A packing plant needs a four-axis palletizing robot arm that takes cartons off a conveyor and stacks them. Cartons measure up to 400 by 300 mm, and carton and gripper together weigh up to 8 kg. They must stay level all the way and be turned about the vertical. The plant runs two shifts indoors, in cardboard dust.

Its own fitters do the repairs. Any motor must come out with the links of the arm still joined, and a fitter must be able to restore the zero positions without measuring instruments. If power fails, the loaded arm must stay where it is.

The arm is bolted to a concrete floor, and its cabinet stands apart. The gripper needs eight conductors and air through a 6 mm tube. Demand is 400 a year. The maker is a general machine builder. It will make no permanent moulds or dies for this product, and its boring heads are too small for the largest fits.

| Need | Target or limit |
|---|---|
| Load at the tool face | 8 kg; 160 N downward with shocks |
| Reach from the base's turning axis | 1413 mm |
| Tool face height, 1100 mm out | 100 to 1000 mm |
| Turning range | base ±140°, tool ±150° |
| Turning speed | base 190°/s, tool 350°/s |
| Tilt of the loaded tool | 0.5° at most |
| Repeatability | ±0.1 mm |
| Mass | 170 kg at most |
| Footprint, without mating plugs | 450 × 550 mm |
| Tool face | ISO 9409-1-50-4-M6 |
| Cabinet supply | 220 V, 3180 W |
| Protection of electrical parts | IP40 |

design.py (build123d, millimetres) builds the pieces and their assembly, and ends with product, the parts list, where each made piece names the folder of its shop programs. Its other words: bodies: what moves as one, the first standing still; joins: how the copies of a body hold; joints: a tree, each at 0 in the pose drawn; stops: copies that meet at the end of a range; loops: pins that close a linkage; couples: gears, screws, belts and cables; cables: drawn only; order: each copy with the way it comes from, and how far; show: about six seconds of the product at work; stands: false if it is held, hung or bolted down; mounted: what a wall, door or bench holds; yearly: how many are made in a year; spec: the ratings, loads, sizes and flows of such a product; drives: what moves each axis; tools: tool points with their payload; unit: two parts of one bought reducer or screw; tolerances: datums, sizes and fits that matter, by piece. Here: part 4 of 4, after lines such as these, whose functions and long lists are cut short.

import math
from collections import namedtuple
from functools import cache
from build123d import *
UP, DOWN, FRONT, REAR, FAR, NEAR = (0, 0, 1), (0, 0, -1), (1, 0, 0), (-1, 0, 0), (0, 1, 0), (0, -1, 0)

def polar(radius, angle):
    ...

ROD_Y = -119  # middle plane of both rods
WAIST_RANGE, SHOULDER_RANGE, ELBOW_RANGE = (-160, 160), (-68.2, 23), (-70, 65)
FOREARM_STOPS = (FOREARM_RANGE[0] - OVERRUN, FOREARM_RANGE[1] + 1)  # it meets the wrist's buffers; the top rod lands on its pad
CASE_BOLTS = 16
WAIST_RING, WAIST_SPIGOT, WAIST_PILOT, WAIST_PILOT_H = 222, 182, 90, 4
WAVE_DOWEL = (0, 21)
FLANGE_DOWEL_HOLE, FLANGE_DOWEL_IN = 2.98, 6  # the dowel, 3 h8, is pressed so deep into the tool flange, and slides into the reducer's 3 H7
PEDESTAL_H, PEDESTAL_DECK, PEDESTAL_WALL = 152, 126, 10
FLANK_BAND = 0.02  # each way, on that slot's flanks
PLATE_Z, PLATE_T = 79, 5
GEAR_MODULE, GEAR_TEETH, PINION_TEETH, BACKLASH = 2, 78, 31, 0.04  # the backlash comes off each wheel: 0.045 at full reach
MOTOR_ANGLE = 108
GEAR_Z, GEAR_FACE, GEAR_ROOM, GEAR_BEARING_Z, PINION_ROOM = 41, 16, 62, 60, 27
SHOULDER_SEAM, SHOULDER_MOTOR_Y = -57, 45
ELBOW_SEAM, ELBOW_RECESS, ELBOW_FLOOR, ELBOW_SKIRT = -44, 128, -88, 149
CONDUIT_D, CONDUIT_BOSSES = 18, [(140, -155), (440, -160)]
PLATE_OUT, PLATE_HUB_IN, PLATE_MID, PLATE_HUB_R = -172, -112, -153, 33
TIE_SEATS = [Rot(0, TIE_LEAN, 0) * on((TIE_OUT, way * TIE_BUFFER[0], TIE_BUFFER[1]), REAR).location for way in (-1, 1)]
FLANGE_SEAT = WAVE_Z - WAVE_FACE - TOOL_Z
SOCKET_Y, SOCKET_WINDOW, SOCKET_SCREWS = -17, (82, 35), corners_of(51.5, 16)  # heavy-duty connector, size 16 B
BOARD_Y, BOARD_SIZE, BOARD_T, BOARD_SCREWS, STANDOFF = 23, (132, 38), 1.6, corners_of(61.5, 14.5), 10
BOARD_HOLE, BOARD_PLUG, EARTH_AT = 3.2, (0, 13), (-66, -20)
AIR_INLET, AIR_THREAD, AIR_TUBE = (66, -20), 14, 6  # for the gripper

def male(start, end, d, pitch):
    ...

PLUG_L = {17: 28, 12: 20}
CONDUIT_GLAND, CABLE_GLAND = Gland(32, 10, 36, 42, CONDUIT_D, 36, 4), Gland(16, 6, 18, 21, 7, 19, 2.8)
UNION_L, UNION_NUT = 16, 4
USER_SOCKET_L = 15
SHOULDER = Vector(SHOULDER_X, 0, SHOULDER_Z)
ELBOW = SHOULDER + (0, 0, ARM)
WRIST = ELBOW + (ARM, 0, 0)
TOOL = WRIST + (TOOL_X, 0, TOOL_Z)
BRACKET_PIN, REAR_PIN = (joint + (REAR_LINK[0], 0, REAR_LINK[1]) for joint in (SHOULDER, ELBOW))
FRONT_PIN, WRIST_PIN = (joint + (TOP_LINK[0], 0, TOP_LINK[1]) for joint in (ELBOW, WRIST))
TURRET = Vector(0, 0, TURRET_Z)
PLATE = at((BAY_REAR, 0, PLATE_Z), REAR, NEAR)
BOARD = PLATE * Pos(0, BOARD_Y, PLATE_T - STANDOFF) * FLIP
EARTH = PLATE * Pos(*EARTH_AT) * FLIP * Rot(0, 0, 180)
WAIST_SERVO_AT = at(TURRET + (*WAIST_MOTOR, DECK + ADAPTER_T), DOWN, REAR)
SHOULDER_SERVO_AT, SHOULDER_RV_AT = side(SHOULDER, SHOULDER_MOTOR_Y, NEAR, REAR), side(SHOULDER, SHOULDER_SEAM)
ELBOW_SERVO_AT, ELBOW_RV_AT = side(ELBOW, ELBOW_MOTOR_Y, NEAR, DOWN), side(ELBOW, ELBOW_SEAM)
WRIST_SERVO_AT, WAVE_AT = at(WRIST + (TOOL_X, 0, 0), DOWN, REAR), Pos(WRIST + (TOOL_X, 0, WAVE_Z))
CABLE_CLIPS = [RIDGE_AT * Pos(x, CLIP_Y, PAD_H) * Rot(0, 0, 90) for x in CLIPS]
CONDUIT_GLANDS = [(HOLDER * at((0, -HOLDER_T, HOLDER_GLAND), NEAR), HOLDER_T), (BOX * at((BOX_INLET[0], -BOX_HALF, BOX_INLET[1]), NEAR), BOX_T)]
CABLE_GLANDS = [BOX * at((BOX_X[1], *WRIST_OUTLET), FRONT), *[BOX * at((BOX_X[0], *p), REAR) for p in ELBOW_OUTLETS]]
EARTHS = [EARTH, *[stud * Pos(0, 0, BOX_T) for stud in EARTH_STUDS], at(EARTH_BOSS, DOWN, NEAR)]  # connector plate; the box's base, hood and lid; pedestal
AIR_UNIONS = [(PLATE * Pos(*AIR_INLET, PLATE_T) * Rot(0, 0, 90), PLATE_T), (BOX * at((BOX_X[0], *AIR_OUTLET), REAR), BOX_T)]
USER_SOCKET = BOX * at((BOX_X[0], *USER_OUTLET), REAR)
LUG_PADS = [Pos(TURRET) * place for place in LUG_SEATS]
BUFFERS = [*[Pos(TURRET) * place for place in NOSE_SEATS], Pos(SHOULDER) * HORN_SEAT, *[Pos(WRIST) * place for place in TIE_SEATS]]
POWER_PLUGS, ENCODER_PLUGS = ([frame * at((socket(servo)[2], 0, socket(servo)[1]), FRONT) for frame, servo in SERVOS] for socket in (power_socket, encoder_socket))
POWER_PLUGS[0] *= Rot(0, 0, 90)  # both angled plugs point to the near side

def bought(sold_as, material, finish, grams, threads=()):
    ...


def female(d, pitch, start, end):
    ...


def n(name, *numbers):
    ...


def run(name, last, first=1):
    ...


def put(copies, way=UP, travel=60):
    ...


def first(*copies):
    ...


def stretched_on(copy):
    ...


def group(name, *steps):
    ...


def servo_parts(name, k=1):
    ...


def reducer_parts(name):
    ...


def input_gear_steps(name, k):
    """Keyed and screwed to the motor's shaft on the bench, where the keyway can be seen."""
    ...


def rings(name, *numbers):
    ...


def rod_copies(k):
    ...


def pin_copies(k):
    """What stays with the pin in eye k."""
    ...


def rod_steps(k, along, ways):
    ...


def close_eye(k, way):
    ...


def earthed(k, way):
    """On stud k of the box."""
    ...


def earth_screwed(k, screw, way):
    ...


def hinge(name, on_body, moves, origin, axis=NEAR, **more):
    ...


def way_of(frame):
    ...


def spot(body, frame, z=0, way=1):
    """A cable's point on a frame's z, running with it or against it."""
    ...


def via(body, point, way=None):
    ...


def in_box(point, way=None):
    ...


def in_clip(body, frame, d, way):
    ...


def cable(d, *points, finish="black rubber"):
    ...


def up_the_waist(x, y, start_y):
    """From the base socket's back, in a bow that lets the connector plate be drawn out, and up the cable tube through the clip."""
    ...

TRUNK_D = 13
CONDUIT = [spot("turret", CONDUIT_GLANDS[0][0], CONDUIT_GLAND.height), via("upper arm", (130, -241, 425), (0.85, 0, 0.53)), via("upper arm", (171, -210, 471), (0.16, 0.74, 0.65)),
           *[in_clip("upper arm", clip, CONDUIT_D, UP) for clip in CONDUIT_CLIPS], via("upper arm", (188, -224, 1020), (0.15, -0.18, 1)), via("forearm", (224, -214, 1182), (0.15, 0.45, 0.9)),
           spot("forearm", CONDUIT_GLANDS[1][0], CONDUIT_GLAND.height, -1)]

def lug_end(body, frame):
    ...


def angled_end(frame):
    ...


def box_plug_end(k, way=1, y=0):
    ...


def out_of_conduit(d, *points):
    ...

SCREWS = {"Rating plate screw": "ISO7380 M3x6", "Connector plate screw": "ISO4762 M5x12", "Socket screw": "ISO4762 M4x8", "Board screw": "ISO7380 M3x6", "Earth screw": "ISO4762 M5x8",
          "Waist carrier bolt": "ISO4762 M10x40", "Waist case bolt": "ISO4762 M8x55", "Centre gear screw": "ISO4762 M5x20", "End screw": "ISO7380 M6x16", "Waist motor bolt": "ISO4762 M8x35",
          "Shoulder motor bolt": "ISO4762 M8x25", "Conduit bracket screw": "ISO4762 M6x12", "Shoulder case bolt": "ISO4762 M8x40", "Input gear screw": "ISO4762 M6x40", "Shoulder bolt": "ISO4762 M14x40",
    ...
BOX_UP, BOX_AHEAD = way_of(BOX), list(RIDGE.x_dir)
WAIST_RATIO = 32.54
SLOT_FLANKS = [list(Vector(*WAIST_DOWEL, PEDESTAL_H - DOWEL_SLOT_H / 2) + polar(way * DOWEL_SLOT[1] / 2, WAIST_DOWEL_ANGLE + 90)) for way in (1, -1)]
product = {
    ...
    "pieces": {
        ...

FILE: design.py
        "Air union": bought("push-in bulkhead union M14 x 1, 6 mm tube, 10 bar", "brass", "nickel-plated", 22, [male((0, 0, 0), (0, 0, -UNION_L), AIR_THREAD, 1)]),
        "Union nut": bought("brass counter nut for bulkhead unions, M14 x 1", "brass", "nickel-plated", 3.3, female(AIR_THREAD, 1, 0, -UNION_NUT)),
        "Earth terminal": bought("ring cable lug DIN 46234, 2.5 mm2, for M5", "copper, tinned", "tin", 0.9),
        "Earth lock washer": bought("toothed lock washer DIN 6797 A, for M5", "spring steel", "zinc steel", 0.2),
        **{name: {"bought": size, "finish": "zinc steel"} for name, size in SCREWS.items()}},
    "bodies": {
        "base": ["Pedestal-1"],
        "turret": ["Turret-1", "Waist reducer case-1", "Waist case O-ring-1", *run("Waist case bolt", 8), "Gear bearing outer ring-1", "Cable tube seal-1", "Tube grommet-1", "Tube cover-1", *run("Tube cover screw", 4), "Motor adapter-1", "Adapter O-ring-1", "Pinion seal-1", *run("Lug pad", 2), *run("Stop buffer", 2), "Harness clip-1", "Harness spacer-1", "Harness screw-1", "Harness nut-1",
                   *servo_parts("Main", 1)[:3], *servo_parts("Main", 2)[:3], *run("Waist motor bolt", 4), *run("Shoulder motor bolt", 4), *run("Power plug", 2), *run("Encoder plug", 2),
                   "Conduit bracket-1", *run("Conduit bracket screw", 2), "Conduit fitting-1", "Conduit locknut-1", *run("Grease nipple", 2),
                   "Shoulder reducer case-1", "Shoulder case O-ring-1", "Shoulder input seal-1", *run("Shoulder case bolt", CASE_BOLTS),
                   "Rod bracket-1", *run("Bracket bolt", 4), *run("Bracket dowel", 2), "Bracket pin-1", *run("Pin screw", 4), *pin_copies(1)],
        "centre gear": ["Centre gear-1", "Waist reducer input-1", *run("Centre gear screw", 6), "Gear bearing inner ring-1"],
        "waist rotor": ["Main servo rotor-1", "Main servo key-1", "Waist pinion-1", "End washer-1", "End screw-1", "Pinion cap-1"],
        "shoulder rotor": ["Main servo rotor-2", "Main servo key-2", "Shoulder reducer input-1", "Input gear seal-1", "Input gear screw-1"],
        "upper arm": ["Upper arm-1", "Shoulder reducer carrier-1", "Shoulder carrier O-ring-1", "Elbow reducer carrier-1", "Elbow carrier O-ring-1", *n("Carrier dowel", 2, 3), *run("Bolt seat", 2),
                      *run("Shoulder bolt", 6), *run("Elbow bolt seat", 2), *run("Elbow bolt", 6), *n("Grease plug", 2, 3), *n("Plug washer", 2, 3), "Elbow port O-ring-1", "Stop buffer-3", "End cap-1", *run("Upper arm core plug", 3), *run("Conduit clip", 2), *run("Clip screw", 2),
                      "Stub shaft-1", *run("Stub screw", 4), "Pivot bearing inner ring-1", "Hub bearing inner ring-1", "End washer-2", "End screw-2"],
        "forearm": ["Forearm-1", "Elbow reducer case-1", "Elbow case O-ring-1", "Elbow input seal-1", *run("Elbow case bolt", CASE_BOLTS), *servo_parts("Elbow")[:3], *run("Elbow motor bolt", 4),
                    "Elbow power plug-1", "Encoder plug-3", "Grease nipple-3", *run("Forearm core plug", 3), "Rod stop-1", "Stop pad-1", *run("Rod stop screw", 2), *run("Cable clip", 4), *run("Clip screw", 6, 3),
                    "Box base-1", "Box hood-1", *run("Box spacer", 4), *run("Box screw", 4), *run("Hood screw", 4), "Terminal block-1", *run("Terminal block screw", 2), *run("Box plug", 6), "User socket-1", "Air union-2", "Union nut-2",
                    "Box lid-1", *run("Lid screw", 4), *run("Clinch nut", 8), *run("Earth stud", 3), *run("Earth nut", 3), *n("Earth terminal", 2, 3, 4), *n("Earth lock washer", 2, 3, 4),
                    "Conduit fitting-2", "Conduit locknut-2", *run("Cable gland", 3), *run("Gland locknut", 4), *run("Wrist bearing outer ring", 2), *run("Wrist seal", 2)],
        "elbow rotor": ["Elbow servo rotor-1", "Elbow servo key-1", "Elbow reducer input-1", "Input gear seal-2", "Input gear screw-2"],
        "elbow plate": ["Elbow plate-1", "Elbow plate seal-1", "Pivot bearing outer ring-1", "Hub bearing outer ring-1", "Elbow cap-1", *run("Elbow cap screw", 4), *run("Plate pin", 2), *run("Pin screw", 12, 5), *pin_copies(2), *pin_copies(3)],
        "rear rod": rod_copies(1),
        "top rod": rod_copies(2),
        "wrist": ["Wrist housing-1", *run("Trunnion", 2), *run("Trunnion shim", 2), *run("Trunnion screw", 8), *run("Wrist bearing inner ring", 2), "Wrist stud-1", "Stud washer-1", "Stud bolt-1", *pin_copies(4), "Tool reducer case-1", "Tool reducer O-ring-1",
                  *run("Tool reducer screw", 6), *servo_parts("Tool")[:3], *run("Tool motor screw", 4), "Wrist hybrid plug-1", "Zero finger-1", "Finger screw-1", *n("Stop buffer", 4, 5)],
        "tool rotor": ["Tool servo rotor-1", "Tool servo key-1", "Tool reducer wave generator-1", "Wave generator screw-1"],
        "flange": ["Tool flange-1", "Tool reducer flexspline-1", "End cap-2", "Flange dowel-1", *run("Flange screw", 8), "Zero pointer-1", "Pointer screw-1"]},
    # Buffers, and screws in rotors, pins and caps, are set with threadlocker; the tool motor's flange and the box's corners get liquid gasket; putty fills the gaps between the leads in the tube's grommet. None of these is drawn
    "joins": [
        *[[inner, outer, "press"] for inner, outer in [
            ("Cable tube-1", "Pedestal-1"), ("Carrier dowel-1", "Waist reducer carrier-1"), ("Carrier dowel-2", "Upper arm-1"), ("Carrier dowel-3", "Upper arm-1"), *[(k, "Turret-1") for k in run("Bracket dowel", 2)],
            *[(k, "Connector plate-1") for k in run("Board standoff", 4)], ("Gear bearing inner ring-1", "Centre gear-1"),
            *[(k, link + "-1") for link in ("Upper arm", "Forearm") for k in run(link + " core plug", 3)],
            ("Cable tube seal-1", "Turret-1"), ("Pinion seal-1", "Motor adapter-1"), ("Shoulder input seal-1", "Turret-1"), ("Elbow input seal-1", "Forearm-1"), ("Elbow plate seal-1", "Elbow plate-1"),
            *[(k, "Forearm-1") for k in run("Wrist seal", 2) + run("Wrist bearing outer ring", 2)], ("Pivot bearing outer ring-1", "Elbow plate-1"), ("Hub bearing outer ring-1", "Elbow plate-1"),
            ("Pinion cap-1", "Waist pinion-1"), ("Flange dowel-1", "Tool flange-1"), *[(f"Rod bearing outer ring-{k}", f"Rod eye-{(k + 1) // 2}") for k in range(1, 9)],
            ("End cap-1", "Upper arm-1"), ("End cap-2", "Tool reducer flexspline-1"), *[(k, "Box base-1") for k in run("Clinch nut", 8) + ["Earth stud-1"]], ("Earth stud-2", "Box hood-1"),
            ("Earth stud-3", "Box lid-1"), *[(k, "Terminal block-1") for k in run("Box plug", 6)]]],
        *[[f"Rod eye-{k}", f"Rod tube-{(k + 1) // 2}", "weld"] for k in range(1, 5)],  # MAG, all round, in a jig
        ["Stop pad-1", "Rod stop-1", "glue"]],
    "joints": [
        hinge("waist", "base", "turret", TURRET, UP, range=list(WAIST_RANGE)),
        hinge("shoulder", "turret", "upper arm", SHOULDER + (0, SHOULDER_SEAM, 0), range=list(SHOULDER_RANGE)),
        hinge("elbow", "upper arm", "forearm", ELBOW + (0, ELBOW_SEAM, 0), range=list(ELBOW_RANGE), after={"shoulder": -35}),
        hinge("plate pivot", "upper arm", "elbow plate", ELBOW + (0, PLATE_MID, 0)),
        hinge("rear rod pivot", "turret", "rear rod", BRACKET_PIN + (0, ROD_Y, 0)),
        # The wrist stays level, so this pivot turns back by shoulder plus elbow, and its stops limit that sum at every lean of the shoulder.
        hinge("wrist pivot", "forearm", "wrist", WRIST, range=[-FOREARM_STOPS[1], -FOREARM_STOPS[0]], after={"shoulder": -20}),
        hinge("top rod pivot", "elbow plate", "top rod", FRONT_PIN + (0, ROD_Y, 0)),
        hinge("tool", "wrist", "flange", WAVE_AT.position, UP, range=[-180, 180]),
        hinge("centre gear", "turret", "centre gear", TURRET + (0, 0, GEAR_BEARING_Z + 5), UP),
        hinge("waist rotor", "turret", "waist rotor", WAIST_SERVO_AT.position, UP),
        hinge("shoulder rotor", "turret", "shoulder rotor", SHOULDER_SERVO_AT.position),
        hinge("elbow rotor", "forearm", "elbow rotor", ELBOW_SERVO_AT.position),
        hinge("tool rotor", "wrist", "tool rotor", WRIST_SERVO_AT.position, UP)],
    "stops": [{"joint": "wrist pivot", "at": -FOREARM_STOPS[0], "between": ["Forearm-1", "Stop buffer-4"]},
              {"joint": "wrist pivot", "at": -FOREARM_STOPS[1], "between": ["Rod tube-2", "Stop pad-1"]}],
    "loops": [{"between": ["rear rod", "elbow plate"], "at": list(REAR_PIN + (0, ROD_Y, 0)), "axis": list(NEAR)},
              {"between": ["top rod", "wrist"], "at": list(WRIST_PIN + (0, ROD_Y, 0)), "axis": list(NEAR)}],
    "couples": [
        {"follows": "centre gear", "drive": "waist", "ratio": -WAIST_RATIO, "between": ["Waist reducer input-1", "Waist reducer carrier-1"], "unit": True},
        {"follows": "waist rotor", "drive": "centre gear", "ratio": -GEAR_TEETH / PINION_TEETH, "between": ["Waist pinion-1", "Centre gear-1"]},
        {"follows": "shoulder rotor", "drive": "shoulder", "ratio": 81, "between": ["Shoulder reducer input-1", "Shoulder reducer carrier-1"], "unit": True},
        {"follows": "elbow rotor", "drive": "elbow", "ratio": -121, "between": ["Elbow reducer input-1", "Elbow reducer carrier-1"], "unit": True},
        {"follows": "tool rotor", "drive": "tool", "ratio": -80, "between": ["Tool reducer wave generator-1", "Tool reducer flexspline-1"], "unit": True}],
    # Torque at the joint: the motor's, times the ratio, times 0.8 to 0.85, and no more than the reducer bears.
    "drives": [{"joint": "waist", "by": ["Main servo stator-1", "Main servo rotor-1"], "rated": 315, "peak": 940, "speed": 219.8, "brake": True},
               {"joint": "shoulder", "by": ["Main servo stator-2", "Main servo rotor-2"], "rated": 330, "peak": 990, "speed": 222.2, "brake": True},
               {"joint": "elbow", "by": ["Elbow servo stator-1", "Elbow servo rotor-1"], "rated": 167, "peak": 412, "speed": 272.7, "brake": True},
               {"joint": "tool", "by": ["Tool servo stator-1", "Tool servo rotor-1"], "rated": 29, "peak": 56, "speed": 412.5, "brake": True}],
    "tools": [{"on": "Tool flange-1", "at": list(TOOL), "payload_kg": 8}],

    # Rails, all from the cabinet (220 V, 3.18 kVA) through the base socket:
    #   drives 1 and 2, 220 V three-phase, 6 A (18 peak): waist and shoulder motors, by the socket's 40 A poles and the two 8 mm cables (1.5 mm2);
    #   drive 3, 4.2 A (12.6 peak): elbow motor, by 16 A poles, the trunk, the terminal block and a 6 mm cable (0.75 mm2), with plugs of 14 A;
    #   drive 4, 1.6 A (4.8 peak): tool motor, by 16 A poles, the trunk, the terminal block and the 7 mm hybrid cable (0.5 mm2);
    #   24 V, 2.2 A, from the brake relay board: the four brakes, by a pair in each motor's power cable;
    #   5 V, 0.6 A, and a serial pair from each drive: the four encoders, by the 6 mm encoder cables, the trunk and the hybrid cable;
    #     each encoder reads its motor's thermal protector and reports it on that pair, and the drive trips on it;
    #   3.6 V, 0.2 mA, from the battery board: the encoders' turn counters, by a lead to the socket and a pair in each encoder cable;
    #   gripper: eight cores for 24 V, 2 A and signals, and a 6 mm air tube, in the trunk from the base to socket and union on the box's rear;
    #   earth: the connector plate, and the pedestal with its cable tube, by a lead each; each motor by its power cable;
    #     the box's base, hood and lid by the trunk, the terminal block and a stud each.
    # The socket's 4 A poles take 24 cores for brakes and encoders, and the gripper's 8. All cores have thin ETFE walls: 1.5 mm2 is 2.1 across, 0.75 is 1.6.
    # Each drive in the cabinet has its own breaker and overload cut-out.
    # Safety-rated limits on position and speed, fed by the encoders, halt the loaded arm short of its stops.
    # The stop buttons are on cabinet and pendant: their two channels cut the drives and the brakes' 24 V.
    "cables": [
        # Through the waist all five are loose cores in sleeves, which take its twist; they are drawn as round cables
        cable(TRUNK_D, up_the_waist(0, -5.5, 0), via("turret", (7, 7, 368), (0.3, 0.03, 0.95)), via("turret", (18, -7, 401), (0.24, -0.72, 0.66)), spot("turret", CONDUIT_GLANDS[0][0], -4), CONDUIT[0]),
        cable(CONDUIT_D, CONDUIT),  # the trunk runs on inside this conduit, unbroken
        out_of_conduit(4.5, in_box((30, 14, 109), (-0.5, 0.15, -0.85)), box_plug_end(2, -1)), out_of_conduit(4, in_box((44, 10, 108), (0.1, 0.1, -1)), box_plug_end(4, -1)),
        out_of_conduit(3, in_box((15, 0, 134), REAR), spot("forearm", USER_SOCKET, -USER_SOCKET_L)),
        out_of_conduit(AIR_TUBE, in_box((16, 0, 114), (-1, 0.2, -0.4)), spot("forearm", AIR_UNIONS[1][0], -UNION_L)),
        cable(AIR_TUBE, spot("base", AIR_UNIONS[0][0], -UNION_L, -1), via("base", (-105, -50.5, PLATE_Z + SOCKET_Y - 10), FRONT), finish="blue plastic"),  # it runs on in the trunk's sleeve
        cable(8, up_the_waist(-7, 2.7, -18), via("turret", (-42, -10, 356), (-0.85, -0.4, 0.35)), via("turret", (-112, -26, 386), (-0.85, 0.3, 0.4)), angled_end(POWER_PLUGS[0])),
        cable(6, up_the_waist(-3, 8.7, -30), via("turret", (-45, 20, 372), (-1, 0.05, 0.6)), via("turret", (-150, 55, 440), (-0.5, 0.7, 0.45)), spot("turret", ENCODER_PLUGS[0], PLUG_L[12], -1)),
        cable(8, up_the_waist(7, 2.7, 18), via("turret", (28, 14, 372), (0.45, 0.35, 0.8)), via("turret", (56, 46, 408), (0.45, 0.8, 0.35)), angled_end(POWER_PLUGS[1])),
        cable(6, up_the_waist(3, 8.7, 30), via("turret", (20, 22, 342), (0.75, 0.55, 0.2)), via("turret", (50, 70, 338), (0.1, 1, -0.05)), via("turret", (52, 165, 345), (0, 1, 0.5)), spot("turret", ENCODER_PLUGS[1], PLUG_L[12], -1)),
        cable(6, box_plug_end(1), in_box((2, 11, 73), (-0.06, 0.48, -0.87)), in_box((-5, 12, 50), (-0.5, -0.4, -0.77)), spot("forearm", CABLE_GLANDS[1], -8), spot("forearm", CABLE_GLANDS[1], CABLE_GLAND.height),
              via("forearm", (72, 58, 1040), (-0.1, 0.2, -1)), via("forearm", (133, 88, 908), (1, 0.1, -0.1)), spot("forearm", POWER_PLUGS[2], PLUG_L[17], -1)),
        cable(6, box_plug_end(3), in_box((20, 13, 83), (-0.86, 0.5, -0.17)), in_box((-7, 12, 76), (-0.75, -0.6, -0.3)), spot("forearm", CABLE_GLANDS[2], -8), spot("forearm", CABLE_GLANDS[2], CABLE_GLAND.height),
              via("forearm", (64, 70, 1040), (-0.05, 0.2, -1)), via("forearm", (128, 130, 916), (1, 0.5, -0.2)), spot("forearm", ENCODER_PLUGS[2], PLUG_L[12], -1)),
        cable(7, box_plug_end(5), in_box((65, 21, 59), (0.1, 0.1, -1)), spot("forearm", CABLE_GLANDS[0], -8), spot("forearm", CABLE_GLANDS[0], CABLE_GLAND.height), [in_clip("forearm", clip, 7, BOX_AHEAD) for clip in CABLE_CLIPS],
              via("forearm", (725, 35, 1090), (0.2, 0.8, 0.6)), via("wrist", (784, 96, 1154), (1, -0.1, -0.05)), spot("wrist", ENCODER_PLUGS[3], PLUG_L[17], -1)),  # its bow leans to the far side, to the socket
        cable(3, spot("base", BOARD * Pos(*BOARD_PLUG), BOARD_T + 8), spot("base", PLATE * Pos(36, SOCKET_Y + 8), PLATE_T - 24), finish="red plastic"),
        cable(3, lug_end("base", EARTH), via("base", (-219, 58, 94), (0.9, -0.4, 0)), via("base", (-200, 43, 78), (-0.1, -0.5, -0.9)), spot("base", PLATE * Pos(-36, SOCKET_Y + 4), PLATE_T - 24), finish="green plastic"),
        cable(3, lug_end("base", EARTHS[4]), via("base", (-120, 12, 96), (-1, 0.2, -0.3)), spot("base", PLATE * Pos(-36, SOCKET_Y + 11), PLATE_T - 24), finish="green plastic"),
        cable(3, lug_end("forearm", EARTHS[1]), in_box((78, 8, 50), UP), box_plug_end(6, -1, 8), finish="green plastic"),
        cable(3, lug_end("forearm", EARTHS[2]), in_box((106, -8, 71), (0, 0.7, 0.7)), in_box((91, 5, 84), (-1, -0.1, 0.1)), box_plug_end(6, -1), finish="green plastic"),
        cable(3, lug_end("forearm", EARTHS[3]), in_box((100, 28, 90), UP), in_box((88, 18, 112), (-0.8, -0.6, 0)), box_plug_end(6, -1, -8), finish="green plastic")],  # with slack to take the lid off
    "order": [
        first("Pedestal-1"), put("Cable tube-1", UP, 120), put("Rating plate-1", NEAR, 120), put(run("Rating plate screw", 4), NEAR, 120),
        put("Plug washer-1", FAR, 100), put("Grease plug-1", FAR, 100), *earth_screwed(5, 2, DOWN),
        group("waist reducer", first(*reducer_parts("Waist")), put("Carrier dowel-1", DOWN, 20),  # pressed against a ring on the carrier's upper face
              put("Waist carrier O-ring-1", DOWN, 20), stretched_on("Waist case O-ring-1"), put("Centre gear-1"), put(run("Centre gear screw", 6)),
              put(rings("Gear"), UP, 20)),  # pressed by its inner ring, against a mandrel under the gear
        group("turret", first("Turret-1"), *[put(copy, way_of(place), 30) for copy, place in zip(run("Lug pad", 2) + run("Stop buffer", 2), LUG_PADS + BUFFERS)],
              put("@waist reducer", DOWN, 90), put(run("Waist case bolt", 8), DOWN, 80), put("Cable tube seal-1", UP, 250)),
        put("@turret", UP, 170), put(run("Waist carrier bolt", 9), DOWN, 180), put("Floor cover-1", DOWN, 20), put(run("Floor cover screw", 4), DOWN, 20),
        group("adapter", first("Motor adapter-1"), put(["Pinion seal-1", "Adapter O-ring-1"], DOWN, 20)),
        group("waist motor", first(*servo_parts("Main", 1)), put("Main servo key-1", (*polar(1, MOTOR_ANGLE), 0), 80), put("@adapter", DOWN), put("Waist pinion-1", DOWN), put("End washer-1", DOWN, 20), put("End screw-1", DOWN, 30), put("Pinion cap-1", DOWN, 20)),
        put("@waist motor", UP, 300), put(run("Waist motor bolt", 4), UP, 250),
        put("Shoulder input seal-1", FAR, 150),
        group("shoulder reducer", first(*reducer_parts("Shoulder")[:2]), stretched_on("Shoulder case O-ring-1"), put("Shoulder carrier O-ring-1", NEAR, 20)),
        put("@shoulder reducer", NEAR, 240), put(run("Shoulder case bolt", CASE_BOLTS), NEAR, 170),
        group("shoulder motor", first(*servo_parts("Main", 2)), put("Main servo key-2", REAR, 80), *input_gear_steps("Shoulder", 1)),
        put("@shoulder motor", FAR, 220), put(run("Shoulder motor bolt", 4), FAR, 220),
        put("Tube grommet-1", UP, 250), put("Tube cover-1", UP, 250), put(run("Tube cover screw", 4), UP, 250),
        group("holder", first("Conduit bracket-1"), put("Harness screw-1", NEAR), put("Harness spacer-1", FAR), put("Harness clip-1", FAR), put("Harness nut-1", FAR)),
        put("@holder", UP, 250), put(run("Conduit bracket screw", 2), UP, 250), put("Conduit fitting-1", NEAR, 170), {"put": ["Conduit locknut-1"], "path": [[0, 15, 0], [0, 0, 160]]},
        put(run("Grease nipple", 2), UP, 250), put(run("Bracket dowel", 2), NEAR, 80),
        group("upper arm", first("Upper arm-1"), put(n("Carrier dowel", 2, 3), FAR), put(run("Upper arm core plug", 3), FAR, 80), put("End cap-1", NEAR), put("Stop buffer-3", way_of(BUFFERS[2]), 30)),
        put("@upper arm", NEAR, 160), put(run("Bolt seat", 2), NEAR, 90), put(run("Shoulder bolt", 6), NEAR, 130), put("Plug washer-2", NEAR, 100), put("Grease plug-2", NEAR, 100),
        group("elbow reducer", first(*reducer_parts("Elbow")[:2]), stretched_on("Elbow case O-ring-1"), put(["Elbow carrier O-ring-1", "Elbow port O-ring-1"], NEAR, 20)),
        group("elbow motor", first(*servo_parts("Elbow")), put("Elbow servo key-1", DOWN), *input_gear_steps("Elbow", 2)),
        group("rod stop", first("Rod stop-1"), put("Stop pad-1", UP, 20)),
        group("forearm", first("Forearm-1"), put(["Elbow input seal-1", *run("Forearm core plug", 3)], FAR, 30), put("@elbow reducer", NEAR, 100), put(run("Elbow case bolt", CASE_BOLTS), NEAR),
              put("@elbow motor", FAR, 130), put(run("Elbow motor bolt", 4), FAR, 150), put("Grease nipple-3", FAR, 150),
              put(rings("Wrist", 1), NEAR), put(rings("Wrist", 2), FAR), put("Wrist seal-1", NEAR), put("Wrist seal-2", FAR), put("@rod stop", NEAR), put(run("Rod stop screw", 2), NEAR, 110)),
        put("@forearm", FAR, 380), put(run("Elbow bolt seat", 2) + ["Plug washer-3"], NEAR, 120), put(run("Elbow bolt", 6) + ["Grease plug-3"], NEAR, 150),
        put("Stub shaft-1", NEAR, 120), put(run("Stub screw", 4), NEAR, 120),
        group("tool reducer", first("Tool reducer case-1", "Tool reducer flexspline-1", "Tool reducer wave generator-1"), stretched_on("Tool reducer O-ring-1")),
        group("tool motor", first(*servo_parts("Tool")), put("Tool servo key-1", REAR)),
        group("tool flange", first("Tool flange-1"), put("Flange dowel-1", UP, 20)),  # pressed with the tool face on the anvil
        group("wrist", first("Wrist housing-1"), put(n("Stop buffer", 4, 5), way_of(TIE_SEATS[0]), 30), put("Wrist stud-1", NEAR, 30), put("Stud washer-1", FAR, 160), put("Stud bolt-1", FAR, 160), put("@tool reducer", DOWN), put(run("Tool reducer screw", 6), DOWN),
              put("@tool motor", UP, 170), put(run("Tool motor screw", 4), UP, 150), put("Wave generator screw-1", DOWN), put("End cap-2", DOWN, 20), put("@tool flange", DOWN, 20), put(run("Flange screw", 8), DOWN, 40),
              put("Zero pointer-1", FRONT, 30), put("Zero finger-1", DOWN, 70), put("Finger screw-1", DOWN, 80), put("Pointer screw-1", FRONT, 40)),
        put("@wrist", FRONT, 80), put("Trunnion shim-1", NEAR, 190), put("Trunnion-1", NEAR, 190), put("Trunnion shim-2", FAR, 220), put("Trunnion-2", FAR, 220), put(run("Trunnion screw", 4), NEAR, 150), put(run("Trunnion screw", 8, 5), FAR, 170),
        rod_steps(1, UP, (FAR, FAR)), rod_steps(2, FRONT, (FAR, NEAR)),
        group("bracket", first("Rod bracket-1"), put("Bracket pin-1", NEAR), put(run("Pin screw", 4), NEAR, 30)),
        group("elbow plate", first("Elbow plate-1"), put(rings("Hub"), FAR), put("Elbow plate seal-1", FAR), put(rings("Pivot"), NEAR), put("Plate pin-1", NEAR, 70), put(run("Pin screw", 8, 5), NEAR, 30)),
        # The linkage goes on one stiff member at a time, and the front pin closes it.
        put("@bracket", NEAR, 120), put(run("Bracket bolt", 4), NEAR, 80), put("@rod 2", NEAR, 120), *close_eye(4, NEAR),
        put("@elbow plate", NEAR, 120), put("End washer-2", NEAR, 40), put("End screw-2", NEAR), put("Elbow cap-1", NEAR, 40), put(run("Elbow cap screw", 4), NEAR, 40),
        {"put": ["@rod 1"], "path": [[0, 22, 0], [-260, 0, 0]]}, *close_eye(1, FAR), *close_eye(2, FAR),
        put("Plate pin-2", NEAR, 70), put(run("Pin screw", 12, 9), NEAR, 30), *close_eye(3, FAR),
        group("box base", first("Box base-1"), put(run("Clinch nut", 2), FAR, 20), put(n("Clinch nut", 3, 4), -Vector(BOX_UP), 20), put(run("Clinch nut", 8, 5), NEAR, 20), put("Earth stud-1", -Vector(BOX_UP), 20), *earthed(1, BOX_UP)),
        put(run("Box spacer", 4), BOX_UP), put("@box base", BOX_UP), put(run("Box screw", 4), BOX_UP, 210),
        group("hood", first("Box hood-1"), put("Earth stud-2", NEAR, 20), *earthed(2, FAR), put("Terminal block-1", FAR, 100), put(run("Terminal block screw", 2), NEAR, 20), put("Conduit fitting-2", NEAR, 20), put("Conduit locknut-2", FAR, 100),
              put("Cable gland-1", BOX_AHEAD, 20), put(n("Cable gland", 2, 3) + ["User socket-1", "Air union-2"], -Vector(BOX_AHEAD), 30),
              {"put": ["Gland locknut-1"], "path": [list(Vector(BOX_AHEAD) * -10), [0, 80, 0]]}, {"put": n("Gland locknut", 2, 3, 4) + ["Union nut-2"], "path": [list(Vector(BOX_AHEAD) * 16), [0, 80, 0]]},
              put(run("Box plug", 6), FAR, 80)),
        group("lid", first("Box lid-1"), put("Earth stud-3", FAR, 20), *earthed(3, NEAR)),
        put("@hood", BOX_UP, 200), put(run("Hood screw", 2), NEAR, 20), put(run("Hood screw", 4, 3), BOX_UP, 20), put("@lid", FAR, 200), put(run("Lid screw", 4), FAR, 200),
        put(run("Conduit clip", 2), NEAR), put(run("Clip screw", 2), NEAR), put(run("Cable clip", 4), BOX_UP, 260), put(run("Clip screw", 6, 3), BOX_UP, 260),
        put(["Power plug-1", "Encoder plug-1"], REAR, 160), {"put": ["Power plug-2", "Encoder plug-2"], "path": [[-12, 0, 0], [0, 0, 200]]}, put(["Elbow power plug-1", "Encoder plug-3"], DOWN, 40), put("Wrist hybrid plug-1", way_of(ENCODER_PLUGS[3]), 30),
        group("connector plate", first("Connector plate-1"), put(run("Board standoff", 4), REAR, 20), put("Base socket-1", REAR, 40), put(run("Socket screw", 4), REAR, 40),
              put("Battery board-1", FRONT, 30), put(run("Board screw", 4), FRONT, 30), *earth_screwed(1, 1, FRONT), put("Air union-1", REAR, 40), put("Union nut-1", FRONT, 30)),
        put("@connector plate", REAR), put(run("Connector plate screw", 6), REAR)],
    "show": [{"move": {"waist": -50, "shoulder": -42, "elbow": 5}, "seconds": 1.3},
             {"move": {"waist": -50, "shoulder": -10, "elbow": 20}, "seconds": 0.9},
             {"move": {"waist": 110, "shoulder": 5, "elbow": 0, "tool": 180}, "seconds": 1.6},
             {"move": {"waist": 110, "shoulder": -58, "elbow": 35, "tool": 180}, "seconds": 1.1},
             {"move": {"waist": 0, "shoulder": 0, "elbow": 0, "tool": 0}, "seconds": 1.6}],
    "stands": False, "mounted": ["Pedestal-1"],
    "tolerances": {"Pedestal": {"datums": [[0, -WAIST_PILOT, PEDESTAL_H], [WAIST_PILOT / 2, 0, PEDESTAL_H - WAIST_PILOT_H / 2], SLOT_FLANKS[0]],
                                "features": [{"at": flank, "place": FLANK_BAND} for flank in SLOT_FLANKS]},
                   "Tool flange": {"features": [{"at": [*WAVE_DOWEL, FLANGE_SEAT - FLANGE_DOWEL_IN / 2], "size": "H6"}]}},
    # The watts are the cabinet's supply; the IP class holds for motors, plugs, box and pedestal, whose cable tube is closed by cover, grommet and putty
    "spec": {"grams": 150000, "volts": 220, "watts": 3180, "ip": 40, "mates": [["Tool flange-1", "PCD 50"]], "loads": [{"on": "Tool flange-1", "newtons": 160, "way": list(DOWN), "at": list(TOOL)}]}}
